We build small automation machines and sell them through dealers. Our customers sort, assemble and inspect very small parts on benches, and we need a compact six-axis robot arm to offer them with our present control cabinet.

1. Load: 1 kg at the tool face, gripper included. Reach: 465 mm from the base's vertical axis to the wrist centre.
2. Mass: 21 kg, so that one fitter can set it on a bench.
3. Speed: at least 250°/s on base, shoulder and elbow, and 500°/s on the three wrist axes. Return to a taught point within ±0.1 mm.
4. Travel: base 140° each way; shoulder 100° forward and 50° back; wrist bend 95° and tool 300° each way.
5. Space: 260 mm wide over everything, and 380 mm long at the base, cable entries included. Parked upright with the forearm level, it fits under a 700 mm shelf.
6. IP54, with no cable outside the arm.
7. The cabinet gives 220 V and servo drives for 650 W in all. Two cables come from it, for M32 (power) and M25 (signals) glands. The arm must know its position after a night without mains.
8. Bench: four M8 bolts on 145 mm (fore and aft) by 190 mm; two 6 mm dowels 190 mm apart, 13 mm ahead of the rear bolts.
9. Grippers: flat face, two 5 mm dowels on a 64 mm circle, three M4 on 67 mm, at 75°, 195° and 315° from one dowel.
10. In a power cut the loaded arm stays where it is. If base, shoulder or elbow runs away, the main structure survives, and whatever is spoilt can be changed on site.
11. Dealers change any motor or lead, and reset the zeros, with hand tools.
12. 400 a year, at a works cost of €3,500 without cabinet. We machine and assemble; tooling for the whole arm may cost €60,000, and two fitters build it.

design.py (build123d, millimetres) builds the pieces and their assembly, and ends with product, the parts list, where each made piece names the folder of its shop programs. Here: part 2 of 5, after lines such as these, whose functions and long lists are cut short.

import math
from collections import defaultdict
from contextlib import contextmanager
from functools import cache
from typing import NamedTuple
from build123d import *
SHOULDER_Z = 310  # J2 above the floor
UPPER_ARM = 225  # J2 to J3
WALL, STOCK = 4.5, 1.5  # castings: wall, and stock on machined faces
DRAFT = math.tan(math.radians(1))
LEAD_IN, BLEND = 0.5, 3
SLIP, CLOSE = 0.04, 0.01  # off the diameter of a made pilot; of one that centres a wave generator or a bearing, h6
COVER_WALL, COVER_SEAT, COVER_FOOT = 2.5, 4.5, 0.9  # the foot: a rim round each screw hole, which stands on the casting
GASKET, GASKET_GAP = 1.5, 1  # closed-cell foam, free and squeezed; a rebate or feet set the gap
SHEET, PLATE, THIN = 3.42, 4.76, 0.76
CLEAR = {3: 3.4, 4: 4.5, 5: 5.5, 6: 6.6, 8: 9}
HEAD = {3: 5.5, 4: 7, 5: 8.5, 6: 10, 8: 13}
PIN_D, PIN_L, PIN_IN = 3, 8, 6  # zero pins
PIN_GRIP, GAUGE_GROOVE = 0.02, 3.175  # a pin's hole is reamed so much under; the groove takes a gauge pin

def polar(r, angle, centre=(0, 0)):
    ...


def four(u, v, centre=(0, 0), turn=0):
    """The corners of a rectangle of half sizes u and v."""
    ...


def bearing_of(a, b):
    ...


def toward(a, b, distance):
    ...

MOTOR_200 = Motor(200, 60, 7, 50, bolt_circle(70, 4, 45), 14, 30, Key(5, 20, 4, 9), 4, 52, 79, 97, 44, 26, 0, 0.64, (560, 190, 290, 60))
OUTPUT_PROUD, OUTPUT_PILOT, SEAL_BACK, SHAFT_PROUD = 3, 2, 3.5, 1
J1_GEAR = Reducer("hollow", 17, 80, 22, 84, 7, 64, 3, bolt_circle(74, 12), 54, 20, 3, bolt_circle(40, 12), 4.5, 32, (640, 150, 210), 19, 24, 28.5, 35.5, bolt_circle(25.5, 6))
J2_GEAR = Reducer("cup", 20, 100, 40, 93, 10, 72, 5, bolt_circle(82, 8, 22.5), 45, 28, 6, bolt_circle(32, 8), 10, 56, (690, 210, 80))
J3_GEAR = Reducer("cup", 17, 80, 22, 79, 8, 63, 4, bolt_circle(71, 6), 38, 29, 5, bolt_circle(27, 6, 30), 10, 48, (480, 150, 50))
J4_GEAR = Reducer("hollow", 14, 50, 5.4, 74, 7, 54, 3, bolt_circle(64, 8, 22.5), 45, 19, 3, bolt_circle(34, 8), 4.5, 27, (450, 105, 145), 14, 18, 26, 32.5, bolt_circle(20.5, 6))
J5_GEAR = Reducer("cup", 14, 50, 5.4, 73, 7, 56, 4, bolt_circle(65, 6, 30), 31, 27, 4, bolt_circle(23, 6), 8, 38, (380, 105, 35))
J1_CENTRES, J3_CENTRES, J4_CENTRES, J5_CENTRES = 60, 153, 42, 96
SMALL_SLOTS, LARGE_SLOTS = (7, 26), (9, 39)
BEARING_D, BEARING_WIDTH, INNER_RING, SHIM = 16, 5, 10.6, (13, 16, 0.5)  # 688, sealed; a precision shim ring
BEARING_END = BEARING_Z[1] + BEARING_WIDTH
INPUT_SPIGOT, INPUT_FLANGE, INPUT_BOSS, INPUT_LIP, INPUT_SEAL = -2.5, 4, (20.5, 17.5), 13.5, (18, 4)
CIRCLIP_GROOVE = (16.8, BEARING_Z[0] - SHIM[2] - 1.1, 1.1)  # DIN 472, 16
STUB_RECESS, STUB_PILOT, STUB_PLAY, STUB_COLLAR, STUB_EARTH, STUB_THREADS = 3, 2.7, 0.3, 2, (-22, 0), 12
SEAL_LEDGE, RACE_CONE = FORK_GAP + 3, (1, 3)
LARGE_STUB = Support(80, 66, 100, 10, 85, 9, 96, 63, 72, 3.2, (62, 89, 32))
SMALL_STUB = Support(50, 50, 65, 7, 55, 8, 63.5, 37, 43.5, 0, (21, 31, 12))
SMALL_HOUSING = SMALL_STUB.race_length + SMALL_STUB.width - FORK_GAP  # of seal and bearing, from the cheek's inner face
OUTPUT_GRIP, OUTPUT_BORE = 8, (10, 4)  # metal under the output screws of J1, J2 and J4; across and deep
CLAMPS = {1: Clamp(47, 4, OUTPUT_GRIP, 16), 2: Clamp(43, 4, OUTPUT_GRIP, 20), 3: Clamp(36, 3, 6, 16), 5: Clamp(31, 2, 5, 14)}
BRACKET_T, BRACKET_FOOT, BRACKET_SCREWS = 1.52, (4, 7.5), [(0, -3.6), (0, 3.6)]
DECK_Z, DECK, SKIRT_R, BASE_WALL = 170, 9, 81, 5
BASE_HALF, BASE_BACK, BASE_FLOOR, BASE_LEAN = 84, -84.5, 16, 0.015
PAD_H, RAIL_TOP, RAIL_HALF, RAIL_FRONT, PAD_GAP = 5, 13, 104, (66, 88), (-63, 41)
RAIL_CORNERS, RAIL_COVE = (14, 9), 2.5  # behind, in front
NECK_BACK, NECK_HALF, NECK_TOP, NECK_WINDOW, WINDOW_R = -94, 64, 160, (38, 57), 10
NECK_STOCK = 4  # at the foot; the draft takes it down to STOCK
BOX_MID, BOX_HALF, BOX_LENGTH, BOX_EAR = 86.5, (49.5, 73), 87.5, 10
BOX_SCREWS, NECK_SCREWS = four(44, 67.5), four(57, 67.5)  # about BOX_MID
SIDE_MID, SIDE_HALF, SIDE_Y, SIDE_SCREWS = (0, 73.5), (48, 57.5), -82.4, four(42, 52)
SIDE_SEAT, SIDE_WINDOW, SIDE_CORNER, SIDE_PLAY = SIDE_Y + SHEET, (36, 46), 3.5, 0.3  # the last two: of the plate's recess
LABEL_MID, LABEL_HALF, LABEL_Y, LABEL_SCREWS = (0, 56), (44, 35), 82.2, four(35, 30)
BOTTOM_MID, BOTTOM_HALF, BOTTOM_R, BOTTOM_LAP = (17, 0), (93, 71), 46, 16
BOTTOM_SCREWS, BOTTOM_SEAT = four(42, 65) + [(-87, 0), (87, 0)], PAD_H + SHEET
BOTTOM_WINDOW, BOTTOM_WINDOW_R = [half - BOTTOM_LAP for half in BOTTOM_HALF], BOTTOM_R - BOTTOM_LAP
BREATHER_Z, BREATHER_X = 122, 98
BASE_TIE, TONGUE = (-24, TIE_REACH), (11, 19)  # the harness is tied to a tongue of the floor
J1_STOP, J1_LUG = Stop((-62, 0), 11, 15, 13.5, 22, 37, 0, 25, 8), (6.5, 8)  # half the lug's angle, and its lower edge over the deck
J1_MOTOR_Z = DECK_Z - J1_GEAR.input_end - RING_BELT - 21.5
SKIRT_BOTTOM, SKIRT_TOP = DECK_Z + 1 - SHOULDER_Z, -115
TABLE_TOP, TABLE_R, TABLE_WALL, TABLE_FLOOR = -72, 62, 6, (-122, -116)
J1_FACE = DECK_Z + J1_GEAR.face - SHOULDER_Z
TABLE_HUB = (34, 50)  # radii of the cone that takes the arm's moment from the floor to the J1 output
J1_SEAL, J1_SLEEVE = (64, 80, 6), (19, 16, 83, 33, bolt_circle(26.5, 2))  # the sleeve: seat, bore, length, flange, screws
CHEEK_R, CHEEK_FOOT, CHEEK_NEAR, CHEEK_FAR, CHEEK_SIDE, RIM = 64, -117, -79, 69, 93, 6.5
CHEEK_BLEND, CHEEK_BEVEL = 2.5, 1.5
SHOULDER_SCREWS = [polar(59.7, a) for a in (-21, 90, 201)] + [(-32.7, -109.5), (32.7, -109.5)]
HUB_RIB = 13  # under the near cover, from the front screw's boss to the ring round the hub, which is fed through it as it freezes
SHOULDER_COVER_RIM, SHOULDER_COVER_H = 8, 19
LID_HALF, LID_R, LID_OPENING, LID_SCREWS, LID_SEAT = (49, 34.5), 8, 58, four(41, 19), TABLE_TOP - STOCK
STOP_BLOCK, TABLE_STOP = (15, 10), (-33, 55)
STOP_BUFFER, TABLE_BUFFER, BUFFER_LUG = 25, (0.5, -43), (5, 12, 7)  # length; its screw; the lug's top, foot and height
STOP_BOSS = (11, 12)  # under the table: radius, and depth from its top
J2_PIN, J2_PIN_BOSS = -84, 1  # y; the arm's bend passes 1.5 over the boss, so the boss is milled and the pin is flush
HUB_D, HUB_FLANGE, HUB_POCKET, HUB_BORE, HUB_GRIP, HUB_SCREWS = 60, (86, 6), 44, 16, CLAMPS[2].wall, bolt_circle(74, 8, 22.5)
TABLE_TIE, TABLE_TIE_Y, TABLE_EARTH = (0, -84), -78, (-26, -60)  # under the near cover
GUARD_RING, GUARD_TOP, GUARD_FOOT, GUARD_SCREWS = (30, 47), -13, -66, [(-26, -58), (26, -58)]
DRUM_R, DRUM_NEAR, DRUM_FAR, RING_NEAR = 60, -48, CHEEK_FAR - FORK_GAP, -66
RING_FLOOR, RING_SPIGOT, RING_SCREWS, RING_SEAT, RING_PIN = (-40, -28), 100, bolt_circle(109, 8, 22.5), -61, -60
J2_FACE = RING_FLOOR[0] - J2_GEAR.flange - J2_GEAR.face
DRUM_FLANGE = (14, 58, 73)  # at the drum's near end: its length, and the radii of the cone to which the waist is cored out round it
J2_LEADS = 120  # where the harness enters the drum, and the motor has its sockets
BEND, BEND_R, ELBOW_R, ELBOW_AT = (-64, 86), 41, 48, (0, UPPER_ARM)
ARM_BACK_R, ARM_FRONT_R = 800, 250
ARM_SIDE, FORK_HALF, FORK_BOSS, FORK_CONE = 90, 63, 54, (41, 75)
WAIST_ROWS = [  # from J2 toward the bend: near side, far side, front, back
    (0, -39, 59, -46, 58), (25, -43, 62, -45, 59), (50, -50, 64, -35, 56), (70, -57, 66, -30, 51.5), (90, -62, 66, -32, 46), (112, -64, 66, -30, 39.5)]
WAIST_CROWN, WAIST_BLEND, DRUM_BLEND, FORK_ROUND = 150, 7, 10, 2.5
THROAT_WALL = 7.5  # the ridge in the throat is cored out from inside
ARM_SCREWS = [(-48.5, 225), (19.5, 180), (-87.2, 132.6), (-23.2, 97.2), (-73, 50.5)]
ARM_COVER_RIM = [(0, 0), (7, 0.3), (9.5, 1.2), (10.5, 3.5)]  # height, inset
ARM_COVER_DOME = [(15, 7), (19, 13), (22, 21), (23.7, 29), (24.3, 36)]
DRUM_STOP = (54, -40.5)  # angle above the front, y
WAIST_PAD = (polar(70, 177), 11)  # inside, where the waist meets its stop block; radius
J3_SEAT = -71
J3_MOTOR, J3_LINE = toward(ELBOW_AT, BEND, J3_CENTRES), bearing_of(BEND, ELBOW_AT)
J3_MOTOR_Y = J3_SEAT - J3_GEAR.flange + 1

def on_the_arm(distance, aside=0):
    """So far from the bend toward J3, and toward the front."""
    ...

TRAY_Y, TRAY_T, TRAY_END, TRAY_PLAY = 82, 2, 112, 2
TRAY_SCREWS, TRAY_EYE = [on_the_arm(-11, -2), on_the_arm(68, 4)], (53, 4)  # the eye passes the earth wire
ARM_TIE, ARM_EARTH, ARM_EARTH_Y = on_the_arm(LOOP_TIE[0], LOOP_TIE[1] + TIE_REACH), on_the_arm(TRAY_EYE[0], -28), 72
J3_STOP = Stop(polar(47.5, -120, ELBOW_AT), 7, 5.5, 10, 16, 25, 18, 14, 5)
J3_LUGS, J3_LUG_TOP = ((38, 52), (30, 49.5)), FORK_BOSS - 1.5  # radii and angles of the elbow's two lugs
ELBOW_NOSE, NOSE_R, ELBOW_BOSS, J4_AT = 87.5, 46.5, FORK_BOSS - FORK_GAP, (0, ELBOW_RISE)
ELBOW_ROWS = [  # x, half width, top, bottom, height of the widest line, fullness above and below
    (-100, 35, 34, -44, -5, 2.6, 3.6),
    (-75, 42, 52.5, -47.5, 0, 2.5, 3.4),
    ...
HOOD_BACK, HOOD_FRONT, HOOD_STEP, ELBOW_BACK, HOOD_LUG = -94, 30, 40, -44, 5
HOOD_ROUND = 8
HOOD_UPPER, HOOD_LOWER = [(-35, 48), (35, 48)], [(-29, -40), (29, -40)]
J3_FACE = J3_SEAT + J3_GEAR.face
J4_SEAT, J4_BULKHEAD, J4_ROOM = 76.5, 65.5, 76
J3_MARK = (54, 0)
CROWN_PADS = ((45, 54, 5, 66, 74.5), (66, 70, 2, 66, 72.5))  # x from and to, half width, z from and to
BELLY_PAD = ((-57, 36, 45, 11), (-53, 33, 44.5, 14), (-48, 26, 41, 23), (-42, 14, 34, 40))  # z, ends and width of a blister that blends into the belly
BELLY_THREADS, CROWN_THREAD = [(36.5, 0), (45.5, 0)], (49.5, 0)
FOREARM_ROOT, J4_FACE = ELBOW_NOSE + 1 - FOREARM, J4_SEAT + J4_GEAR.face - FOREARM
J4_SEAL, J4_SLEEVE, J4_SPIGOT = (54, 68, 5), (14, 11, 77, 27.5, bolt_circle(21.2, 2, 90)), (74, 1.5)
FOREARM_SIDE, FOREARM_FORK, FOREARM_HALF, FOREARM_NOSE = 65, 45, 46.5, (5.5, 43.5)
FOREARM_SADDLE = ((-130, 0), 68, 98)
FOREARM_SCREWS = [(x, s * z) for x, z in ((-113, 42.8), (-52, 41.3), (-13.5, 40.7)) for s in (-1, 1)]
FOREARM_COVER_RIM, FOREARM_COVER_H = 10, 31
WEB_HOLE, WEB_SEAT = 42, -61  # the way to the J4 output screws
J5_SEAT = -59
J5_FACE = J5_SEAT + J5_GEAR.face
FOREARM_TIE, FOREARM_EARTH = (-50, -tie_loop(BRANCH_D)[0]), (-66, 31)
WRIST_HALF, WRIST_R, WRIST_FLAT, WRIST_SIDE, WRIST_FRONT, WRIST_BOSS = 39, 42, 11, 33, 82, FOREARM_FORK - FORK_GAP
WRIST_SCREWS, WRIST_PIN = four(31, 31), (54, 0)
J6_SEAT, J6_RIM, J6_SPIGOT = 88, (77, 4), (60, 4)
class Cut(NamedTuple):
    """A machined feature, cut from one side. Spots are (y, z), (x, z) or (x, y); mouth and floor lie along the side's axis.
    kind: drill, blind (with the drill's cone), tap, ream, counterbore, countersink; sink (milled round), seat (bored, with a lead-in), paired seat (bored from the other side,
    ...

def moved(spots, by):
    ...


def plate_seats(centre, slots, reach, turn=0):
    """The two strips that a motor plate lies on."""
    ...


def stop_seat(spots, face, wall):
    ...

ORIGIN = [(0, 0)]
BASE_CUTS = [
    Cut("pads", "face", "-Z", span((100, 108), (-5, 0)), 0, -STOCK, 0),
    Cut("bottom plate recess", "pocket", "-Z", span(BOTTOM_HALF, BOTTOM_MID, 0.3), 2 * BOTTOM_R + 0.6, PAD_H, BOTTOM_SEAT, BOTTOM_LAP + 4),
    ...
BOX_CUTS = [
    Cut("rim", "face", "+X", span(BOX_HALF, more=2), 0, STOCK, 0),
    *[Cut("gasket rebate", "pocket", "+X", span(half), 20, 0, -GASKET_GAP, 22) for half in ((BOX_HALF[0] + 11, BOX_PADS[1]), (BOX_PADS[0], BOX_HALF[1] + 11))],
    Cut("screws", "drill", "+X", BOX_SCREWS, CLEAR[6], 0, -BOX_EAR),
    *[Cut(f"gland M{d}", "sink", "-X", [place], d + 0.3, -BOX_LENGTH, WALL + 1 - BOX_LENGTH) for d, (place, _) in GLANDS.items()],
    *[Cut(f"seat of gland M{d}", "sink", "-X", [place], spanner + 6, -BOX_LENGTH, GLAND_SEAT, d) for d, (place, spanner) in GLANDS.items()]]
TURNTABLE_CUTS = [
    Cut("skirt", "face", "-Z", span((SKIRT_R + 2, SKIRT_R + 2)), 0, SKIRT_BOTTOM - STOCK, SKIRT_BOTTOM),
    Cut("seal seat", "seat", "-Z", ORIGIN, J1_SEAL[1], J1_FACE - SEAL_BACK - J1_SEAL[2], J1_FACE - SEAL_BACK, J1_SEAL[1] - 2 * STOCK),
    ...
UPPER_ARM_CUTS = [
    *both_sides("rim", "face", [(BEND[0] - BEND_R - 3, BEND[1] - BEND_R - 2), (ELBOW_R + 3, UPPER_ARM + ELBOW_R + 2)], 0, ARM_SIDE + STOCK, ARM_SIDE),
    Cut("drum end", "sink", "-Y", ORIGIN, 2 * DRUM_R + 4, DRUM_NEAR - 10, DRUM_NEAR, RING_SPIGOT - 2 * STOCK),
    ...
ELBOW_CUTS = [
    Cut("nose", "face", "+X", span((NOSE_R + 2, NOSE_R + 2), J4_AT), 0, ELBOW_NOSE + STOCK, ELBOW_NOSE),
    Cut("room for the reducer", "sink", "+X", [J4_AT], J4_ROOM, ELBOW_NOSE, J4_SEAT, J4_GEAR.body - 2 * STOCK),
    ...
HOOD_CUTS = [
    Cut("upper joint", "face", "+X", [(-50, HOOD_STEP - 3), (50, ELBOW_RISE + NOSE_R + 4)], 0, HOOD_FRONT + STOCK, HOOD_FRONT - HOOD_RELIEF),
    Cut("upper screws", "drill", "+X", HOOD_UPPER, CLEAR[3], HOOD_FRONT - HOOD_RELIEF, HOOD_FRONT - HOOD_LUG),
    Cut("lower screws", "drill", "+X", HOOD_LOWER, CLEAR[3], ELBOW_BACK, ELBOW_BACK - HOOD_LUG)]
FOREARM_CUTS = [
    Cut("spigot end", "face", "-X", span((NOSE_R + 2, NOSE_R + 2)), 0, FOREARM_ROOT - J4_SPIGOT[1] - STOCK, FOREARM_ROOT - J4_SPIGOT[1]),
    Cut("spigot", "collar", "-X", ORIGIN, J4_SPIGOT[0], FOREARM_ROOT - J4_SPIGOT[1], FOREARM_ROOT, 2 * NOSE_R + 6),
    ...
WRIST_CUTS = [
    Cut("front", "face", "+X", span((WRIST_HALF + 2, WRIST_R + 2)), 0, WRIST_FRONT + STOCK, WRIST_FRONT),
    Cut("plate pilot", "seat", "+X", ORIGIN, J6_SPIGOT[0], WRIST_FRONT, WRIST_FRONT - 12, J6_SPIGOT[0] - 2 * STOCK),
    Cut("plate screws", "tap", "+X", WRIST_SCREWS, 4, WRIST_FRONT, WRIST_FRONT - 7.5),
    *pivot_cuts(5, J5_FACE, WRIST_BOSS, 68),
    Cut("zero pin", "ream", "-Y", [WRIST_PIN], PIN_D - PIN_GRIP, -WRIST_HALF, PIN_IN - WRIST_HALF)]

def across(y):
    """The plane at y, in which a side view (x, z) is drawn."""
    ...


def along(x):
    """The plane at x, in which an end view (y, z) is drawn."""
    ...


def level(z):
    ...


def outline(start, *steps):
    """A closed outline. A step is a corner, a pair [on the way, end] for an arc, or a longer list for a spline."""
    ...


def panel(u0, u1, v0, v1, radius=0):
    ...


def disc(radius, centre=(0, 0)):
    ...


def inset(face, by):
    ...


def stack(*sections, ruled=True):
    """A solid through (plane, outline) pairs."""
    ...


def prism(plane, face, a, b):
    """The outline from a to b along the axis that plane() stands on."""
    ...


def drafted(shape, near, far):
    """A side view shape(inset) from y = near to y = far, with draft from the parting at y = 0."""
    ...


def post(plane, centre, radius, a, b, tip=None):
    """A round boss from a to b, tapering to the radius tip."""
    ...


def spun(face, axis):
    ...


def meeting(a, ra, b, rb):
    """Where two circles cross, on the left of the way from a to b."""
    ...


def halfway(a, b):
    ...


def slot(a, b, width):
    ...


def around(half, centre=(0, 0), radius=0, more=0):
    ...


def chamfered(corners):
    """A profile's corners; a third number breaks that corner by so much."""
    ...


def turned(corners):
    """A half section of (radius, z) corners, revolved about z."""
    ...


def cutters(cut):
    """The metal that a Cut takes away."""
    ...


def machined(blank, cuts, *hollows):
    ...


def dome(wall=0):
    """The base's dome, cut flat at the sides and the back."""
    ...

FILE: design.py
def base_neck():
    plan = panel(NECK_BACK - NECK_STOCK, -40, -NECK_HALF, NECK_HALF)
    with BuildPart() as part:
        add(stack((level(PAD_H), plan), (level(NECK_TOP), inset(plan, 2.4))))
        fillet(part.edges().group_by(Axis.Z)[-1].filter_by(Axis.X), BLEND)
    return part.part


def foot_rails():
    corner, front = RAIL_FRONT
    half = [(NECK_BACK - NECK_STOCK - 0.3, RAIL_HALF), (corner, RAIL_HALF), (front, BASE_HALF + 0.5), (front - 6, 70)]
    plan = outline(*half, *[(x, -y) for x, y in half[::-1]])
    for x, radius in zip((half[0][0], corner), RAIL_CORNERS):
        plan = plan.fillet_2d(radius, [v for v in plan.vertices() if abs(v.X - x) + abs(abs(v.Y) - RAIL_HALF) < 0.01])
    with BuildPart() as part:
        add(stack((level(-STOCK), inset(plan, 0.15)), (level(PAD_H), plan), (level(RAIL_TOP), inset(plan, 0.2))))
        fillet(part.edges().group_by(Axis.Z)[-1], 1.5)
    return part.part


def rail_cove():
    """Along the flat side, where the rail meets the wall."""
    wall, r = BASE_HALF - 0.3, RAIL_COVE
    centre = (wall + r, RAIL_TOP + r - 0.05)
    section = outline((wall - 1, RAIL_TOP - 1), (wall + r, RAIL_TOP - 1), polar(r, -90, centre), [polar(r, -135, centre), polar(r, 180, centre)], (wall - 1, centre[1]))
    return prism(along, section, BASE_BACK + 14, RAIL_FRONT[1] - 7)


@cache
def base_form():
    with BuildPart() as part:
        add(dome())
        fillet([e for e in part.edges() if e.geom_type not in (GeomType.LINE, GeomType.CIRCLE) and abs(e.center().Y) > 60 and e.center().Z > 20], 6)
        add(base_neck())
        fillet([e for e in part.edges(Select.NEW) if e.center().Z > PAD_H + 1], BLEND)
        add(foot_rails())
        add([rail_cove(), rail_cove().mirror(Plane.XZ)])
        for relief in (panel(*PAD_GAP, -110, 110), panel(-110, 130, -72, 72)):  # leaves four pads
            add(stack((level(-2), inset(relief, -0.2)), (level(PAD_H), relief)), mode=Mode.SUBTRACT)
    return part.part


@cache
def base_room():
    ceiling, inside = DECK_Z - DECK, NECK_BACK + 9
    with BuildPart() as part:
        add(dome(BASE_WALL) & prism(level, around((200, 200)), BASE_FLOOR, ceiling))
        fillet(part.edges().group_by(Axis.Z)[0] + part.edges().group_by(Axis.Z)[-1], BLEND)
        add(prism(along, panel(BASE_WALL + 2.5 - NECK_HALF, NECK_HALF - BASE_WALL - 2.5, BASE_FLOOR, NECK_TOP - BASE_WALL, 4), inside, -35))
        bosses = [prism(along, slot((y, z), (1.35 * y, z), 14), NECK_BACK, NECK_BACK + 17) for y, z in moved(BOX_SCREWS, (0, BOX_MID))]
        bosses += [prism(level, slot(a, b, 12), J1_MOTOR_Z + PLATE - STOCK, DECK_Z) for a, b in plate_seats((J1_CENTRES, 0), LARGE_SLOTS, LARGE_SLOTS[0])]
        bosses += [prism(across, around(SIDE_HALF, SIDE_MID, 6, 3), -BASE_HALF, SIDE_SEAT + 5), post(along, (0, BREATHER_Z), 9.5, BREATHER_X - 6.5, 104, 20), post(level, J1_STOP.spot, J1_STOP.root / 2 + 5.5, DECK_Z - J1_STOP.depth - 4, DECK_Z, J1_STOP.root / 2 + 8)]
        bosses += [post(across, spot, 6.2, -BASE_HALF, SIDE_SEAT + 12) for spot in moved(SIDE_SCREWS, SIDE_MID)]
        bosses += [post(across, spot, 5, BASE_HALF, LABEL_Y - 9.5) for spot in moved(LABEL_SCREWS, LABEL_MID)]
        bosses += [post(level, spot, 6, BASE_FLOOR - 1, BASE_FLOOR + 5, 5) for spot in moved(BOTTOM_SCREWS, BOTTOM_MID)]
        for boss in bosses:
            add(boss, mode=Mode.SUBTRACT)
        add(prism(level, around(BOTTOM_WINDOW, BOTTOM_MID, BOTTOM_WINDOW_R), -20, BASE_FLOOR + 1))
        add(prism(level, slot((BOTTOM_MID[0] - BOTTOM_WINDOW[0], BASE_TIE[1]), BASE_TIE, 14), *TONGUE), mode=Mode.SUBTRACT)
        add(prism(along, around(NECK_WINDOW, (0, BOX_MID), WINDOW_R), NECK_BACK - 20, inside + 1))
        add(prism(across, around(SIDE_WINDOW, SIDE_MID, WINDOW_R), -BASE_HALF - 16, SIDE_SEAT + 7))
        add(post(level, (0, 0), J1_GEAR.body / 2 - STOCK, ceiling - 1, DECK_Z + 20))
    return part.part


@cache
def make_base():
    return machined(base_form(), BASE_CUTS, base_room())


def box_section(by=0):
    """The rear box from behind, with a flute at each corner for its screws."""
    y, z = BOX_HALF[0] - by, BOX_HALF[1] - by
    cy, cz = y - 11.5, z - 11.5
    face = outline((y, -cz), (y, cz), (cy, cz), (cy, z), (-cy, z), (-cy, cz), (-y, cz), (-y, -cz), (-cy, -cz), (-cy, -z), (cy, -z), (cy, -cz))
    face = face.fillet_2d(min(5.5 + by, 9), [v for v in face.vertices() if abs(abs(v.X) - cy) + abs(abs(v.Y) - cz) < 0.01])
    return face.fillet_2d(max(3.5 - by, 2), [v for v in face.vertices() if abs(abs(v.X) - y) < 0.01 or abs(abs(v.Y) - z) < 0.01])


@cache
def box_form():
    """Origin in the middle of the open face."""
    with BuildPart() as part:
        add(stack((along(STOCK), box_section()), (along(-BOX_LENGTH), box_section(1.3))))
        fillet(part.faces().sort_by(Axis.X)[0].edges(), 1.8)
        add(stack((along(STOCK), around(BOX_HALF, radius=6, more=0.5)), (along(-BOX_EAR), around(BOX_HALF, radius=5.8, more=0.3))))
    return part.part


def box_room():
    with BuildPart() as part:
        add(stack((along(STOCK + 1), box_section(WALL)), (along(WALL - BOX_LENGTH), box_section(WALL + 1.2))))
        fillet(part.faces().sort_by(Axis.X)[0].edges(), 1.8)
    return part.part


@cache
def make_rear_box():
    return machined(box_form(), BOX_CUTS, box_room())


# ================================================================ turntable
def pear(by=0):
    """Side view of a turntable cheek and of its cover."""
    r, corner = CHEEK_R - by, (25.5, CHEEK_FOOT + 15)
    a, b, c, d, e = side = [polar(r, -21), (47 - by, -66), *[polar(14.5 - by, turn, corner) for turn in (-7, -48, -87)]]
    ma, mb, mc, md, me = [(-x, z) for x, z in side]
    return outline(a, [(0, r), ma], [mb, mc], [md, me], [(0, CHEEK_FOOT + by - 0.2), e], [d, c], [b, a])


def pear_crown(by=0):
    a, b, c, d, e = side = [polar(39 - by, 5), (35 - by, -22), (28 - by, -46.5 + by / 2), (27 - by, -48.6 + by / 2), (25.2 - by, -50.2 + by)]
    ma, mb, mc, md, me = [(-x, z) for x, z in side]
    return outline(a, [(0, 39 - by), ma], [mb, mc], [md, me], [(0, -58.5 + by), e], [d, c], [b, a])


def pedestal(wall=0):
    """The turntable's skirt and cone, with a facet behind and a scoop in front that lets the arm bow."""
    bottom, top = SKIRT_BOTTOM - STOCK, TABLE_TOP + 2
    with BuildPart() as part:
        revolve(Plane.XZ * outline((0, bottom), (SKIRT_R - wall, bottom), (SKIRT_R - wall, SKIRT_TOP - 0.2 * wall), (TABLE_R - 1.1 * wall, top), (0, top)), axis=Axis.Z)
        facet = outline((-87 + 1.2 * wall, -121), (-49 + 1.2 * wall, top + 2), (-100, top + 2))
        scoop = outline((84, -114 - wall), [(62.5 - 0.7 * wall, -104.5 - 0.7 * wall), (53.5 - wall, -86)], (51.5 - wall, top + 2), (100, top + 2))
        for cut in (facet, scoop):
            add(prism(across, cut, -100, 100), mode=Mode.SUBTRACT)
    return part.part


def cheek_gap():
    """With the bevels on the cheeks' inner edges; less the lug behind the buffer, which lies under the drum."""
    (x, y), (top, foot, high), half, cove = TABLE_BUFFER, BUFFER_LUG, STOP_BLOCK[0] / 2, 4
    front = x - half - 0.3
    lug = outline((front, TABLE_TOP), (front, TABLE_TOP + high), (front - top, TABLE_TOP + high), (front - foot, TABLE_TOP))
    with BuildPart() as part:
        add(prism(along, panel(CHEEK_NEAR, CHEEK_FAR, TABLE_TOP, CHEEK_R + 12, cove), -80, 80))
        for face, s in ((CHEEK_NEAR, -1), (CHEEK_FAR, 1)):
            cheek = stack((across(face), pear(CHEEK_BEVEL)), (across(face + s * (CHEEK_BEVEL + 0.3)), pear(-0.3)))
            add(prism(across, panel(-80, 80, TABLE_TOP + cove + 1, CHEEK_R + 6), face, face + s * (CHEEK_BEVEL + 0.3)) - cheek)
        add(prism(across, lug, y - half, y + half), mode=Mode.SUBTRACT)
    return part.part


@cache
def turntable_form():
    with BuildPart() as part:
        add(prism(across, pear(), -CHEEK_SIDE - STOCK, CHEEK_SIDE + STOCK))
        add(pedestal())
        fillet(part.edges(Select.NEW), CHEEK_BLEND)
        add(post(along, (J2_PIN, 0), 4.6, CHEEK_R - 1, CHEEK_R + J2_PIN_BOSS + STOCK, 3))
    return part.part


def rim_window(shape, screws, boss, rim=RIM):
    """The opening under a cover: inside the rim and its screw bosses."""
    return shape(rim).cut(*[disc(boss, spot) for spot in screws]).faces()[0]


@cache
def turntable_room():
    ceiling, window = TABLE_TOP - TABLE_WALL, rim_window(pear, SHOULDER_SCREWS, 5.5)
    lug = outline(*[polar(r, a) for r, a in ((47, -J1_LUG[0]), (80, -J1_LUG[0]), (80, J1_LUG[0]), (47, J1_LUG[0]))])
    with BuildPart() as part:
        add(pedestal(BASE_WALL) & prism(level, around((100, 100)), TABLE_FLOOR[1], ceiling))
        add(prism(across, window & panel(-70, 70, -120, ceiling), -CHEEK_SIDE, CHEEK_SIDE))
        add(prism(across, window - disc(HUB_FLANGE[0] / 2 + 1) - slot((0, 0), SHOULDER_SCREWS[0], HUB_RIB), CHEEK_NEAR - WALL, -CHEEK_SIDE - 6))
        add(prism(across, window - disc(CHEEK_R - RIM + 0.5), CHEEK_FAR + WALL, CHEEK_SIDE + 6))
        bosses = [post(level, (0, 0), TABLE_HUB[1], TABLE_FLOOR[1], J1_FACE + OUTPUT_GRIP + STOCK, TABLE_HUB[0]), post(along, (J2_PIN, 0), 4.2, CHEEK_R - 11, CHEEK_R)]
        bosses += [post(across, spot, 6.5, CHEEK_FAR, CHEEK_SIDE + STOCK) for spot in GUARD_SCREWS] + [post(across, TABLE_EARTH, 5.5, CHEEK_NEAR, -CHEEK_SIDE - STOCK)]
        bosses += [prism(across, slot(TABLE_TIE, (TABLE_TIE[0], ceiling), 10), TABLE_TIE_Y, TABLE_TIE_Y + 14)]
        bosses += [post(level, spot, STOP_BOSS[0], TABLE_TOP - STOP_BOSS[1], TABLE_TOP, STOP_BOSS[0] + 4) for spot in (TABLE_BUFFER, TABLE_STOP)]
        for boss in bosses + [post(level, spot, 5.5, TABLE_TOP - 14, TABLE_TOP) for spot in LID_SCREWS]:
            add(boss, mode=Mode.SUBTRACT)
        add(post(level, (0, 0), LID_OPENING / 2, ceiling - 1, TABLE_TOP + 3))
        add(post(across, (0, 0), HUB_D / 2 - STOCK, CHEEK_NEAR + 3, -CHEEK_SIDE - 6))
        add(post(across, (0, 0), LARGE_STUB.ledge / 2 - STOCK, CHEEK_FAR - 3, CHEEK_SIDE + 6))
    seal, collar = J1_FACE - SEAL_BACK, J1_SEAL[1] / 2
    under = turned([(0, SKIRT_BOTTOM - 6), (SKIRT_R - BASE_WALL, SKIRT_BOTTOM - 6), (SKIRT_R - BASE_WALL, TABLE_FLOOR[0], 3), (collar + BASE_WALL, TABLE_FLOOR[0], 2),
                    (collar + BASE_WALL, seal - J1_SEAL[2]), (collar - STOCK, seal - J1_SEAL[2]), (collar - STOCK, seal - STOCK), (0, seal - STOCK)])
    return part.part, under - prism(level, lug, DECK_Z + J1_LUG[1] - SHOULDER_Z, TABLE_FLOOR[1])


@cache
def make_turntable():
    return machined(turntable_form(), TURNTABLE_CUTS, cheek_gap(), *turntable_room())


# ================================================================ upper arm
def bean(by=0):
    """Side view of the upper arm's fork and of its covers: two circles, a full back and a hollow front."""
    back = meeting(ELBOW_AT, ARM_BACK_R - ELBOW_R, BEND, ARM_BACK_R - BEND_R)
    front = meeting(ELBOW_AT, ARM_FRONT_R + ELBOW_R, BEND, ARM_FRONT_R + BEND_R)
    b1, b2 = (toward(back, centre, ARM_BACK_R - by) for centre in (ELBOW_AT, BEND))
    f1, f2 = (toward(front, centre, ARM_FRONT_R + by) for centre in (ELBOW_AT, BEND))
    return outline(f1, [toward(ELBOW_AT, BEND, by - ELBOW_R), b1], [toward(back, halfway(b1, b2), ARM_BACK_R - by), b2],
                   [toward(BEND, ELBOW_AT, by - BEND_R), f2], [toward(front, halfway(f1, f2), ARM_FRONT_R + by), f1])


def spool(centre, root, reach, half, wall=0):
    """The gap of a fork: a saddle of radius root round the crosswise motor, which opens to the fork's half width at radius reach."""
    saddle = Edge.make_ellipse(reach - root + wall, half + wall, Plane((reach, 0, 0)), 90, 270)
    sides = Wire.make_polygon([(reach, half + wall), (260, half + wall), (260, -half - wall), (reach, -half - wall)], close=False)
    return Pos(centre[0], 0, centre[1]) * spun(Face(Wire([saddle, *sides.edges()])), Axis.Y).rotate(Axis.Y, 150)


def arm_gap(wall=0):
    """The fork's gap, less the two cones that carry J3."""
    boss = spun(outline((0, FORK_BOSS + wall), (FORK_CONE[0], FORK_BOSS + wall), (FORK_CONE[1], FORK_HALF + 1 + wall), (0, FORK_HALF + 1 + wall)), Axis.Y).rotate(Axis.Y, -60)
    return spool(BEND, BEND_R + 3, 100, FORK_HALF, wall).cut(Pos(0, 0, UPPER_ARM) * boss, Pos(0, 0, UPPER_ARM) * boss.mirror(Plane.XZ))


def leaning(u):
    """The plane across the waist, so far from J2 toward the bend; it holds y and the way to the back."""
    x, z = toward((0, 0), BEND, 1)
    return Plane((u * x, 0, u * z), (0, 1, 0), (x, 0, z))


@cache
def waist(wall=0):
    """The neck between drum and bend: a broad back and a round throat."""
    sections = []
    for u, near, far, front, back in WAIST_ROWS:
        near, far, front, back = near + wall, far - wall, front + wall, back - wall
        face = outline((0, back), (near, back + 1.5 * DRAFT * near), (near, front - 3 * DRAFT * near), (0, front), (far, front + 3 * DRAFT * far), (far, back - 1.5 * DRAFT * far))
        for radius, way in ((26 - wall, -1), (9 - wall, 1)):
            face = face.fillet_2d(radius, [v for v in face.vertices() if round(v.X, 3) in (near, far) and abs(v.Y - (back if way > 0 else front)) < 5])
        sections.append((leaning(u), face.fillet_2d(WAIST_CROWN, [v for v in face.vertices() if abs(v.X) < 0.01])))
    return stack(*sections, ruled=False)


def throat_rib(wall=0):
    """A ridge that runs from the fork's crotch down onto the drum, with hollow flanks that blend into both."""
    centre, crest = leaning(76).from_local_coords((0, -113)), 76 + wall
    flank = [(crest + 2.5, 6), (crest + 7.5, 14), (crest + 12, 27)]
    a, b, c = [(r, -y) for r, y in flank]
    section = outline((crest + 18, c[1]), c, [b, a], [(crest, 0), flank[0]], flank[1:], (crest + 18, -c[1]))
    return Pos(centre) * Solid.revolve(section, 51, Axis.Y).rotate(Axis.Y, 110)

@cache
def upper_arm_form():
    """Without the fork's gap. The drum is drawn long for its blend, and then cut to length."""
    side, over = ARM_SIDE + STOCK, 25
    with BuildPart() as part:
        add(waist())
        add(drafted(lambda by: disc(DRUM_R - DRAFT * over - by).rotate(Axis.Z, 127), DRUM_NEAR - STOCK - over, DRUM_FAR + STOCK + over))
        fillet(part.edges(Select.NEW), DRUM_BLEND)
        add([post(across, (0, 0), DRUM_R + 2, DRUM_NEAR - STOCK, -100), post(across, (0, 0), DRUM_R + 5, DRUM_FAR + STOCK, 100)], mode=Mode.SUBTRACT)
        add(drafted(bean, -side, side))
        fillet(part.edges(Select.NEW), WAIST_BLEND)
        add(throat_rib())
        add(post(across, polar(BEND_R + 2, 250, BEND), 7, 55, 77, 6))  # lug beside the far cheek
        add(post(across, polar(ELBOW_R + 2.5, 0, ELBOW_AT), 4.8, 4 - FORK_BOSS, -FORK_HALF - 2, 4.2))  # J3 zero boss
    return part.part


@cache
def fork_gap():
    """With what the round on the fork's edge takes away; it runs out above the crotch."""
    with BuildPart() as fork:
        add(drafted(bean, -ARM_SIDE - STOCK, ARM_SIDE + STOCK))
        add(arm_gap(), mode=Mode.SUBTRACT)
        fillet(fork.edges(Select.NEW), FORK_ROUND)
    above, edge = (prism(across, bean(-12) & outline(*four(110, 70, on_the_arm(110 + start), J3_LINE)), -70, 70) for start in (5, 30))
    zero_boss = post(across, polar(ELBOW_R + 2.5, 0, ELBOW_AT), 4.9, -FORK_BOSS - 2.5, -FORK_HALF - 3)
    return ((arm_gap() & (above - edge)) + (edge - fork.part - zero_boss)).cut(waist(), throat_rib())


@cache
def upper_arm_room():
    end_wall, (flange, inner, outer) = DRUM_FAR - 6, DRUM_FLANGE
    cored = (Location(leaning(30)) * prism(level, panel(-70, 58, -60, 60), 0, 70)).fuse(Location(leaning(64)) * prism(level, around((70, 60)), 0, 36))
    with BuildPart() as part:
        add(prism(across, bean(RIM), -ARM_SIDE - 20, ARM_SIDE + 20))
        add(arm_gap(WALL), mode=Mode.SUBTRACT)
        bosses = [post(across, spot, 5.5, s * 60, s * (ARM_SIDE + 21)) for spot in ARM_SCREWS for s in (-1, 1)]
        bosses += [post(across, ELBOW_AT, ELBOW_R - RIM + 1, -50, J3_SEAT - STOCK), post(across, ELBOW_AT, SMALL_STUB.outer / 2 + 5, 50, FORK_BOSS + SMALL_HOUSING)]
        bosses += [post(across, spot, 5.5, 50, TRAY_Y + STOCK) for spot in (*TRAY_SCREWS, ARM_TIE)[1:]]
        bosses += [post(across, TRAY_SCREWS[0], 5.5, TRAY_Y - 12, TRAY_Y + STOCK), prism(across, slot(TRAY_SCREWS[0], ARM_SCREWS[4], 9), TRAY_Y - 11, TRAY_Y - STOCK)]
        bosses += [post(across, J3_STOP.spot, J3_STOP.root / 2 + 5, 50, FORK_BOSS + J3_STOP.depth + STOCK), post(across, ARM_EARTH, 5.5, 35, ARM_EARTH_Y + STOCK)]
        bosses += [prism(across, outline(*four(13, 8, polar(s * 29, J3_LINE + 90, J3_MOTOR), J3_LINE)), J3_MOTOR_Y + 1, J3_MOTOR_Y + 13) for s in (-1, 1)]
        bosses += [prism(across, slot(a, b, 9), J3_MOTOR_Y - STOCK, J3_MOTOR_Y + 2) for a, b in plate_seats(J3_MOTOR, SMALL_SLOTS, 8, J3_LINE)]
        for boss in bosses:
            add(boss, mode=Mode.SUBTRACT)
        add(waist(WALL + 0.5) & cored.cut(post(across, (0, 0), inner, DRUM_NEAR + flange, DRUM_NEAR - 10, outer)))
        add(throat_rib(THROAT_WALL))
        add(post(across, *WAIST_PAD, TABLE_STOP[1] - STOP_BLOCK[0], DRUM_FAR), mode=Mode.SUBTRACT)
        add(post(across, (0, 0), DRUM_R - WALL, DRUM_NEAR + flange, end_wall))
        for spot in LARGE_STUB.holes:
            add(post(across, spot, 5.5, DRUM_FAR - STUB_THREADS, DRUM_FAR), mode=Mode.SUBTRACT)
        add(post(across, (0, 0), RING_SPIGOT / 2 - STOCK, DRUM_NEAR - 22, DRUM_NEAR + flange + 1))
        add(post(across, (0, 0), LARGE_STUB.pilot / 2 - STOCK, DRUM_FAR - STUB_THREADS - 1, DRUM_FAR + 22))
        add(post(across, ELBOW_AT, J3_GEAR.body / 2 - STOCK, 2 - FORK_BOSS, -ARM_SIDE))
        add(post(across, ELBOW_AT, SMALL_STUB.ledge / 2 - STOCK, FORK_BOSS - 2, ARM_SIDE))
        add(post(across, ELBOW_AT, SMALL_STUB.outer / 2 + 4.5, FORK_BOSS + SMALL_HOUSING, ARM_SIDE))
    return part.part


def drum_stop():
    """Where the stop block sits on the drum."""
    angle, y = DRUM_STOP
    x, z = polar(DRUM_R, angle)
    return Plane((x, y, z), (0, 1, 0), (x, 0, z))


DRUM_STOP_CUTS = stop_seat(ORIGIN, 0, DRUM_R - RING_SPIGOT / 2 + 0.5)


@cache
def make_upper_arm():
    return machined(upper_arm_form(), UPPER_ARM_CUTS, fork_gap(), upper_arm_room(), *[Location(drum_stop()) * cutters(cut)[0] for cut in DRUM_STOP_CUTS])


# ================================================================ elbow housing and hood
def oval(half, top, bottom, widest, full_top, full_bottom):
    """A section of the elbow: fullness 2 is an ellipse, 3 is nearly square."""
    points = []
    for k in range(24):
        s, c = math.sin(k * math.pi / 12), -math.cos(k * math.pi / 12)
        n, high = (full_top, top - widest) if c > 0 else (full_bottom, widest - bottom)
        r = (abs(s) ** n + abs(c) ** n) ** (-1 / n)
        points.append(Vector(half * r * s, widest + high * r * c))
    return Face(Wire([Edge.make_spline(points, periodic=True, parameters=list(range(25)))]))


def faired(rows, count):
    """Rows at even steps, on curves through the given ones that never overshoot."""
    rates = [[(v - u) / (b[0] - a[0]) for u, v in zip(a, b)] for a, b in zip(rows, rows[1:])]
    slopes = [rates[0], *([2 * p * q / (p + q) if p * q > 0 else 0 for p, q in zip(a, b)] for a, b in zip(rates, rates[1:])), rates[-1]]
    for i in range(count + 1):
        x = rows[0][0] + (rows[-1][0] - rows[0][0]) * i / count
        k = min(sum(r[0] <= x for r in rows), len(rows) - 1) - 1
        h = rows[k + 1][0] - rows[k][0]
        t = (x - rows[k][0]) / h
        yield [(1 + 2 * t) * (1 - t) ** 2 * a + t * (1 - t) ** 2 * h * p + t * t * (3 - 2 * t) * b + t * t * (t - 1) * h * q for a, b, p, q in zip(rows[k], rows[k + 1], slopes[k], slopes[k + 1])]


@cache
def elbow_body(wall=0):
    """Housing and hood as one body."""
    slope = {-100: (1.3, 1), -75: (1.2, 1), 55: (1, 1.35), 72: (1, 1.15)}  # keeps the wall even where top and belly slope
    rows = [(x, half - wall, top - wall * slope.get(x, (1, 1))[0], bottom + wall * slope.get(x, (1, 1))[1], *rest) for x, half, top, bottom, *rest in ELBOW_ROWS]
    back = HOOD_BACK + wall
    with BuildPart() as part:
        add(stack(*[(along(x), oval(*row)) for x, *row in faired(rows, 16)], ruled=False))
        crest = outline((back, -70), (back, -3), [(-85 + wall, 28 - 0.3 * wall), (-75 + wall, 45 - 0.5 * wall), (-58 + 0.6 * wall, 59 - wall), (-30, 72 - wall)], (-30, 90), (-120, 90), (-120, -70))
        add(prism(across, crest, -70, 70), mode=Mode.SUBTRACT)
        for s in (-1, 1):
            bevel = outline((back - 4, s * (18 - 0.4 * wall)), (back + 18, s * (54 - 0.4 * wall)), (back - 20, s * 54))
            add(prism(level, bevel, -70, 70), mode=Mode.SUBTRACT)
        fillet([e for e in part.edges() if e.bounding_box().max.X < 0], HOOD_ROUND - wall)
    return part.part


def hood_side(more=0):
    """All that lies on the hood's side of the stepped joint."""
    return prism(across, outline((-120, -80), (ELBOW_BACK + more, -80), (ELBOW_BACK + more, HOOD_STEP - more), (HOOD_FRONT + more, HOOD_STEP - more), (HOOD_FRONT + more, 90), (-120, 90)), -70, 70)


@cache
def elbow_form():
    with BuildPart() as part:
        add(elbow_body())
        add(hood_side(-STOCK), mode=Mode.SUBTRACT)
        add([post(across, (0, 0), 39.6, 5 * s, s * (ELBOW_BOSS + STOCK), 38.5) for s in (-1, 1)])
        add(post(across, J3_MARK, 6.5, -36, -51, 5))
        (inner, outer), (back, face) = J3_LUGS
        for s in (-1, 1):
            lug = outline(*[polar(r, s * a) for r, a in ((inner, back), (outer, back), (outer, face), (inner, face))])
            add(stack((across(25), inset(lug, -0.6)), (across(J3_LUG_TOP + STOCK), lug)))
        add(stack(*[(level(z), slot((x0, 0), (x1, 0), width)) for z, x0, x1, width in BELLY_PAD], ruled=False))
        for x0, x1, half, z0, z1 in CROWN_PADS:
            add(drafted(lambda by: panel(x0 + 3 * by, x1 - 3 * by, z0 + 3 * by, z1 - 3 * by, 1), -half, half))
    return part.part


@cache
def elbow_room():
    with BuildPart() as part:
        add(elbow_body(WALL) & prism(along, around((80, 80)), ELBOW_BACK - 6, J4_BULKHEAD))
        bosses = [post(across, (0, 0), J3_GEAR.body / 2 + 5.5, J3_FACE + 2, -60), post(across, (0, 0), 23, J3_FACE + CLAMPS[3].wall + STOCK, -60), post(across, (0, 0), 29, ELBOW_BOSS - STUB_THREADS, 60)]
        bosses += [prism(along, panel(-60, 60, HOOD_STEP + 2, 80), HOOD_FRONT - STOCK, HOOD_FRONT + 9), post(level, BELLY_THREADS[0], 7, BELLY_PAD[0][0], BELLY_PAD[0][0] + 11, 4)]
        bosses += [post(level, CROWN_THREAD, 7, CROWN_PADS[0][4], CROWN_PADS[0][4] - 11, 4)]
        bosses += [post(along, spot, 5, HOOD_FRONT - STOCK, HOOD_FRONT + 12) for spot in HOOD_UPPER] + [post(along, spot, 5.5, ELBOW_BACK - STOCK, ELBOW_BACK + 12) for spot in HOOD_LOWER]
        for boss in bosses:
            add(boss, mode=Mode.SUBTRACT)
        add(post(along, J4_AT, J4_GEAR.body / 2 - STOCK, J4_BULKHEAD - 1, ELBOW_NOSE))
        add(post(along, J4_AT, J4_ROOM / 2 - STOCK, J4_SEAT + STOCK, ELBOW_NOSE + 6))
        add(post(across, (0, 0), SMALL_STUB.bore / 2 - STOCK, ELBOW_BOSS - STUB_THREADS - 1, ELBOW_BOSS + 20))
    return part.part


@cache
def make_elbow_housing():
    return machined(elbow_form(), ELBOW_CUTS, elbow_room(), hood_side())


def hood_flutes(more=0):
    """The four flutes in which the hood's screws lie."""
    flutes = []
    for spots, front, rise in ((HOOD_UPPER, HOOD_FRONT, 15), (HOOD_LOWER, ELBOW_BACK, -40)):
        for y, z in spots:
            mouth = polar(30, rise if y > 0 else 180 - rise, (y, z))
            end = front - HOOD_LUG + (HOOD_LUG + 3 if more else 0)
            flutes.append(stack((along(end), slot((y, z), mouth, 7.5 + 2 * more)), (along(-110), slot((y, z), mouth, 7.5 + 2 * more + 1.8 * DRAFT * (end + 110)))))
    return flutes


@cache
def hood_form():
    return (elbow_body() & hood_side(STOCK)).cut(*hood_flutes())


@cache
def hood_room():
    flanges = [prism(along, around((15, 7), (y * 1.25, z - 6)), ELBOW_BACK - 4, HOOD_FRONT + 4) for y, z in HOOD_UPPER]
    return (elbow_body(WALL) & prism(along, around((80, 80)), -110, HOOD_FRONT + 2.5)).cut(*hood_flutes(3.6)).cut(*flanges)


@cache
def make_elbow_hood():
    return machined(hood_form() & hood_side(), HOOD_CUTS, hood_room())


# ================================================================ forearm
def nose_point(by, angle):
    return polar(FOREARM_NOSE[1] - by, angle, (FOREARM_NOSE[0], 0))


def blade(by=0):
    """Side view of a forearm cover."""
    n, a, b, c, d, e, f = top = [*[nose_point(by, turn) for turn in (0, 30, 58, 88)], (-113, FOREARM_HALF - by), (-126 + 0.7 * by, 40.5 - 0.7 * by), (-133 + by, 27)]
    _, ma, mb, mc, md, me, mf = [(x, -z) for x, z in top]
    return outline(ma, [n, a], [b, c], d, [e, f], mf, [me, md], mc, [mb, ma])


def blade_crown(by=0):
    n, a, b, c, s1, s2, s3, d, e, f = top = [(32.5 - by, 0), (31 - by, 15 - by / 2), (29.5 - by, 19 - by), (25.5, 22 - by), (5, 28.5 - by), (-25, 31 - by), (-65, 26.5 - by),
                                             (-112, 20.5 - by), (-115.7 + by, 18.9 - by), (-117 + by, 15.5)]
    _, ma, mb, mc, m1, m2, m3, md, me, mf = [(x, -z) for x, z in top]
    return outline(ma, [n, a], [b, c], [s1, s2, s3, d], [e, f], mf, [me, md], [m3, m2, m1, mc], [mb, ma])


def forearm_side(by=0):
    (x, z), half = nose_point(by, 88), FOREARM_HALF - by
    return outline((x, -z), [nose_point(by, 0), (x, z)], (-113, half), (-160, half), (-160, -half), (-113, -half))


def forearm_flare(wall=0):
    """The round root, which widens to the covers."""
    back, r = FOREARM_ROOT - J4_SPIGOT[1] - STOCK, NOSE_R - wall
    return spun(outline((back, 0), (back, r), (FOREARM_ROOT + 1.5 + wall / 2, r), (-136 + wall, 62.5 - wall / 2), (-133.5 + wall, 71.5), (-117 + wall, 85), (60, 85), (60, 0)), Axis.X).rotate(Axis.X, 45)


@cache
def forearm_form():
    side = FOREARM_SIDE + STOCK
    with BuildPart() as part:
        add(drafted(forearm_side, -side, side))
        add(forearm_flare(), mode=Mode.INTERSECT)
        fillet(part.edges(Select.NEW), BLEND)
        add(spool(*FOREARM_SADDLE, FOREARM_FORK), mode=Mode.SUBTRACT)
        fillet(part.edges(Select.NEW), BLEND)
        add(post(across, nose_point(-1.5, 0), 5, -FOREARM_FORK - 1, -56, 4.2))  # J5 zero boss
    return part.part


@cache
def forearm_room():
    wall = J4_FACE + OUTPUT_GRIP + STOCK
    with BuildPart() as part:
        add(prism(across, forearm_side(WALL) & panel(wall, -40, -60, 60), WALL - FOREARM_SIDE, FOREARM_SIDE - WALL) & forearm_flare(WALL + 0.5))
        add(prism(across, blade(RIM - 0.5), -FOREARM_SIDE - 20, FOREARM_SIDE + 20))
        add(spool(*FOREARM_SADDLE, FOREARM_FORK, WALL), mode=Mode.SUBTRACT)
        bosses = [post(across, spot, 5, s * (FOREARM_SIDE - 17), s * (FOREARM_SIDE + 21)) for spot in FOREARM_SCREWS for s in (-1, 1)]
        bosses += [post(across, (0, 0), 41, -40, J5_SEAT - STOCK), post(across, (0, 0), SMALL_STUB.outer / 2 + 6.5, 40, FOREARM_FORK + SMALL_HOUSING), post(across, FOREARM_TIE, 5.5, 35, FOREARM_SIDE + STOCK)]
        bosses += [prism(across, around((13, 12), (-J5_CENTRES, s * 34), 3), -FOREARM_SIDE - STOCK, 9 - FOREARM_SIDE) for s in (-1, 1)]
        bosses += [post(along, (0, 0), WEB_HOLE / 2 + 6, WEB_SEAT - 8, WEB_SEAT + 8)]
        bosses += [prism(across, slot(FOREARM_EARTH, (FOREARM_EARTH[0], FOREARM_HALF), 11), FOREARM_SIDE - 13, FOREARM_SIDE + STOCK)]
        for boss in bosses:
            add(boss, mode=Mode.SUBTRACT)
        add(post(along, (0, 0), WEB_HOLE / 2 - STOCK, WEB_SEAT - 12, WEB_SEAT + 8))
        add(post(across, (0, 0), J5_GEAR.body / 2 - STOCK, 2 - FOREARM_FORK, -FOREARM_SIDE))
        add(post(across, (0, 0), SMALL_STUB.ledge / 2 - STOCK, FOREARM_FORK - 2, FOREARM_SIDE))
    return part.part


@cache
def make_forearm():
    return machined(forearm_form(), FOREARM_CUTS, forearm_room())


# ================================================================ wrist body
def wrist_half(by=0):
    side, flat = (WRIST_HALF - by, WRIST_SIDE - 0.6 * by), (WRIST_FLAT - 0.2 * by, WRIST_R - DRAFT * WRIST_FLAT - by)
    return [side, flat, (0, WRIST_R - by), (-flat[0], flat[1]), (-side[0], side[1])]


def wrist_section(by=0):
    return outline(*wrist_half(by), *[(-y, -z) for y, z in wrist_half(by)])


def wrist_body(wall, front):
    half = wrist_half(wall)
    with BuildPart() as part:
        add(prism(along, wrist_section(wall), 0, front))
        revolve(along(0) * outline((half[0][0], 0), *half, (half[-1][0], 0)), axis=Axis((0, 0, 0), (0, -1, 0)), revolution_arc=180)
    return part.part


@cache
def wrist_form():
    with BuildPart() as part:
        add(wrist_body(0, WRIST_FRONT + STOCK))
        add([post(across, (0, 0), 32.8, s * (WRIST_HALF - 3), s * (WRIST_BOSS + STOCK), 31.8) for s in (-1, 1)])
    return part.part


@cache
def wrist_room():
    with BuildPart() as part:
        add(wrist_body(WALL - 0.5, WRIST_FRONT - 7))
        fillet([e for e in part.edges() if abs(e.center().Y) > 30 and 1 < abs(e.center().X) < 70], BLEND)
        bosses = [post(across, (0, 0), 32.5, J5_FACE + 2, -50), post(across, (0, 0), 20, J5_FACE + CLAMPS[5].wall + STOCK, -50), post(across, (0, 0), 29, WRIST_BOSS - STUB_THREADS, 50), post(across, WRIST_PIN, 4.5, -29.5, -50)]
        for boss in bosses + [post(along, spot, 5.5, WRIST_FRONT - 12, WRIST_FRONT) for spot in WRIST_SCREWS]:
            add(boss, mode=Mode.SUBTRACT)
        add(post(along, (0, 0), J6_SPIGOT[0] / 2 - STOCK, WRIST_FRONT - 8, WRIST_FRONT + 6))
        add(post(across, (0, 0), SMALL_STUB.bore / 2 - STOCK, WRIST_BOSS - STUB_THREADS - 1, WRIST_BOSS + 20))
    return part.part


@cache
def make_wrist_body():
    return machined(wrist_form(), WRIST_CUTS, wrist_room())


# ================================================================ moulded covers: rim on z = 0, crown up
def shoulder_shell(wall=0):
    rim = SHOULDER_COVER_RIM - 0.7 * wall
    rows = [(-wall, pear(wall)), (rim - 1.2, pear(wall + 0.3)), (rim, pear(wall + 1.5)), (SHOULDER_COVER_H - wall, pear_crown(0.2 * wall))]
    return stack(*[(level(h), face) for h, face in rows])


def arm_shell(wall=0):
    rim = [(h - wall * (0.8 if h else 1), by + wall * (1 if k < 2 else 0.9 if k < 3 else 0.6)) for k, (h, by) in enumerate(ARM_COVER_RIM)]
    crown = [rim[-1], *[(h - wall * (0.88 + 0.03 * k), by + wall * 0.1 * (4 - k)) for k, (h, by) in enumerate(ARM_COVER_DOME)]]
    with BuildPart() as part:
        add(stack(*[(level(h), bean(by)) for h, by in rim]))
        add(stack(*[(level(h), bean(by)) for h, by in crown], ruled=False))
    return part.part


def forearm_shell(wall=0):
    rim = FOREARM_COVER_RIM - 0.4 * wall
    rows = [(-wall, blade(wall)), (rim - 1, blade(wall + 0.3)), (rim, blade(wall + 1)), (FOREARM_COVER_H - wall, blade_crown(0.4 * wall))]
    with BuildPart() as part:
        add(stack(*[(level(h), face) for h, face in rows]))
        fillet(part.edges().group_by(Axis.Z)[-1], BLEND + 0.4 * (COVER_WALL - wall))
    return part.part


def outward(shape, spot, distance):
    """So far from a screw toward the nearest edge of the outline."""
    edge = shape().outer_wire().distance_to_with_closest_points(Vector(spot))[1]
    return toward(spot, (edge.X, edge.Y), distance)


@cache
def cover_parts(shell, shape, screws, size):
    """A cover's outer body, the room in it, the notches and holes of its screws, and the feet under them."""
    width, top = HEAD[size] + 1.2, 36
    notches, bosses, feet = [], [], []
    for spot in screws:
        mouth = outward(shape, spot, 8)
        notches += [stack((level(COVER_SEAT), slot(spot, mouth, width)), (level(top), slot(spot, mouth, width + 1.6))) + post(level, spot, CLEAR[size] / 2, -1, COVER_SEAT + 1, CLEAR[size] / 2 + 0.1)]
        bosses += [stack((level(-3), slot(spot, mouth, width + 3.5)), (level(top), slot(spot, mouth, width + 5.5)))]
        foot = slot(spot, mouth, CLEAR[size] + 2 * COVER_FOOT) & shape(0.1)
        feet += [prism(level, foot.faces()[0], -GASKET_GAP, 0) - post(level, spot, CLEAR[size] / 2 + 0.03, -2, 1)]
    return shell(), shell(COVER_WALL).cut(*bosses), notches, feet


def cover(*words):
    body, room, notches, feet = cover_parts(*words)
    with BuildPart() as part:
        add(body)
        add(room, mode=Mode.SUBTRACT)
        add(notches, mode=Mode.SUBTRACT)
        add(feet)
    return part.part


SHOULDER_COVER = (shoulder_shell, pear, tuple(SHOULDER_SCREWS), 4)
ARM_COVER = (arm_shell, bean, tuple(ARM_SCREWS), 4)
FOREARM_COVER = (forearm_shell, blade, tuple(FOREARM_SCREWS), 3)


@cache
def make_shoulder_cover():
    return cover(*SHOULDER_COVER)


@cache
def make_near_arm_cover():
    return cover(*ARM_COVER)


@cache
def make_far_arm_cover():
    return make_near_arm_cover().mirror(Plane.YZ)


@cache
def make_forearm_cover():
    return cover(*FOREARM_COVER)


# ================================================================ turned pieces: half sections of (radius, z), round from the bore's lower end
def lathe_piece(profile, cuts=()):
    with BuildPart() as part:
        revolve(Plane.XZ * outline(*chamfered(profile)), axis=Axis.Z)
        for cut in cuts:
            add(cutters(cut), mode=Mode.SUBTRACT)
    return part.part


# J2 ring: z outward from the drum's end
RING_TOP, RING_POCKET, RING_BACK = (DRUM_NEAR - y for y in (RING_NEAR, *RING_FLOOR))
RING_PROFILE = [
    (MOTOR_200.pilot / 2, RING_BACK, LEAD_IN), ((RING_SPIGOT - SLIP) / 2, RING_BACK, LEAD_IN), ((RING_SPIGOT - SLIP) / 2, 0), (DRUM_R, 0, 0.3), (DRUM_R, RING_TOP, LEAD_IN),
    (J2_GEAR.outer / 2, RING_TOP, LEAD_IN), (J2_GEAR.outer / 2, RING_POCKET), (MOTOR_200.pilot / 2, RING_POCKET, LEAD_IN)]
RING_CUTS = [
    Cut("drum screws", "drill", "+Z", RING_SCREWS, CLEAR[4], RING_TOP, 0),
    Cut("their heads", "counterbore", "+Z", RING_SCREWS, 7.5, RING_TOP, DRUM_NEAR - RING_SEAT),
    Cut("reducer screws", "tap", "-Z", J2_GEAR.holes, J2_GEAR.screw, RING_BACK, RING_POCKET),
    Cut("motor screws", "tap", "-Z", [polar(math.hypot(*hole), bearing_of((0, 0), hole) + J2_LEADS) for hole in MOTOR_200.holes], 4, RING_BACK, RING_BACK + 8.1),
    Cut("zero pin", "ream", "+X", [(0, DRUM_NEAR - RING_PIN)], PIN_D - PIN_GRIP, DRUM_R, DRUM_R - PIN_IN)]


@cache
def make_j2_ring():
    return lathe_piece(RING_PROFILE, RING_CUTS)


# J2 hub: z outward from the near cheek
HUB_SEAT = -CHEEK_SIDE - J2_FACE
HUB_PROFILE = [
    (HUB_BORE / 2, HUB_SEAT, LEAD_IN), (J2_GEAR.output / 2, HUB_SEAT), (J2_GEAR.output / 2, HUB_SEAT - OUTPUT_PILOT, LEAD_IN), ((HUB_D - SLIP) / 2, HUB_SEAT - OUTPUT_PILOT, LEAD_IN),
    ((HUB_D - SLIP) / 2, 0), (HUB_FLANGE[0] / 2, 0, LEAD_IN), (HUB_FLANGE[0] / 2, HUB_FLANGE[1], LEAD_IN), (HUB_POCKET / 2, HUB_FLANGE[1], LEAD_IN),
    (HUB_POCKET / 2, HUB_SEAT + HUB_GRIP), (HUB_BORE / 2, HUB_SEAT + HUB_GRIP, LEAD_IN)]
HUB_CUTS = [
    Cut("cheek screws", "drill", "+Z", HUB_SCREWS, CLEAR[5], HUB_FLANGE[1], 0),
    Cut("output screws", "drill", "+Z", J2_GEAR.out_holes, CLEAR[J2_GEAR.out_screw], HUB_SEAT + HUB_GRIP, HUB_SEAT)]


@cache
def make_j2_hub():
    return lathe_piece(HUB_PROFILE, HUB_CUTS)


def stub_top(support):
    return support.race_length + support.width + STUB_COLLAR


def stub_profile(support):
    bore, pilot, seat, collar, top = support.bore / 2, (support.pilot - CLOSE) / 2, (support.seat - CLOSE) / 2, support.race / 2, stub_top(support)
    shoulder = [(pilot, STUB_PLAY), (seat, STUB_PLAY, LEAD_IN)] if pilot < seat else []
    return [(bore, -STUB_PILOT, 0.3), (pilot, -STUB_PILOT, LEAD_IN), *shoulder, (seat, top - STUB_COLLAR), (collar, top - STUB_COLLAR, 0.3), (collar, top, LEAD_IN), (bore, top, 0.8)]


def stub_holes(support):
    top = stub_top(support)
    return [
        Cut("screws", "drill", "+Z", support.holes, CLEAR[3], top, -STUB_PILOT),
        Cut("bracket screws", "tap", "+Z", moved(BRACKET_SCREWS, support.bracket), 3, top, top - 5),
        Cut("their heads", "counterbore", "+Z", support.holes, 6, top, top - support.sunk) if support.sunk else Cut("earth screw", "tap", "+Z", [STUB_EARTH], 4, top, top - 7.5)]


@cache
def make_large_stub():
    return lathe_piece(stub_profile(LARGE_STUB), stub_holes(LARGE_STUB))


@cache
def make_small_stub():
    return lathe_piece(stub_profile(SMALL_STUB), stub_holes(SMALL_STUB))


RACE_PLAY = 0.02


def race_profile(support, stock=0):
    """The hardened ring on which the lip seal runs, with a cone that opens the lip; stock: what is left on each face for grinding."""
    bore, outer, top, (drop, run) = (support.seat + RACE_PLAY) / 2 - stock, support.race / 2 + stock, support.race_length + stock, RACE_CONE
    edge = 0.3 + 2 * stock
    return [(bore, -stock, edge), (support.race / 2 - drop - stock * drop / run, -stock), (outer, run + stock * run / drop), (outer, top, edge), (bore, top, edge)]


@cache
def make_large_seal_race():
    return lathe_piece(race_profile(LARGE_STUB))


@cache
def make_small_seal_race():
    return lathe_piece(race_profile(SMALL_STUB))


def input_cover_profile(gear):
    """The pilot and every seat open toward the reducer."""
    pilot, bore, seal, (boss, top) = (gear.pilot - CLOSE) / 2, BEARING_D / 2, INPUT_SEAL[0] / 2, INPUT_BOSS
    rim, seat, shoulder = (gear.outer - 1) / 2, INPUT_SPIGOT + INPUT_SEAL[1], BEARING_END + 0.05
    return [(seal, INPUT_SPIGOT, LEAD_IN), (pilot, INPUT_SPIGOT, LEAD_IN), (pilot, 0), (rim, 0, 0.3), (rim, INPUT_FLANGE, LEAD_IN),
            (boss / 2, INPUT_FLANGE), (boss / 2, top, LEAD_IN), (INPUT_LIP / 2, top), (INPUT_LIP / 2, shoulder), (bore, shoulder), (bore, seat), (seal, seat)]


def input_cover_holes(gear):
    return [Cut("screws", "drill", "+Z", gear.holes, CLEAR[gear.screw], INPUT_FLANGE, 0)]


def input_cover(gear):
    d, z, width = CIRCLIP_GROOVE
    with BuildPart() as part:
        add(lathe_piece(input_cover_profile(gear), input_cover_holes(gear)))
        add(post(level, (0, 0), d / 2, z, z + width), mode=Mode.SUBTRACT)
    return part.part


@cache
def make_j3_input_cover():
    return input_cover(J3_GEAR)


@cache
def make_j5_input_cover():
    return input_cover(J5_GEAR)
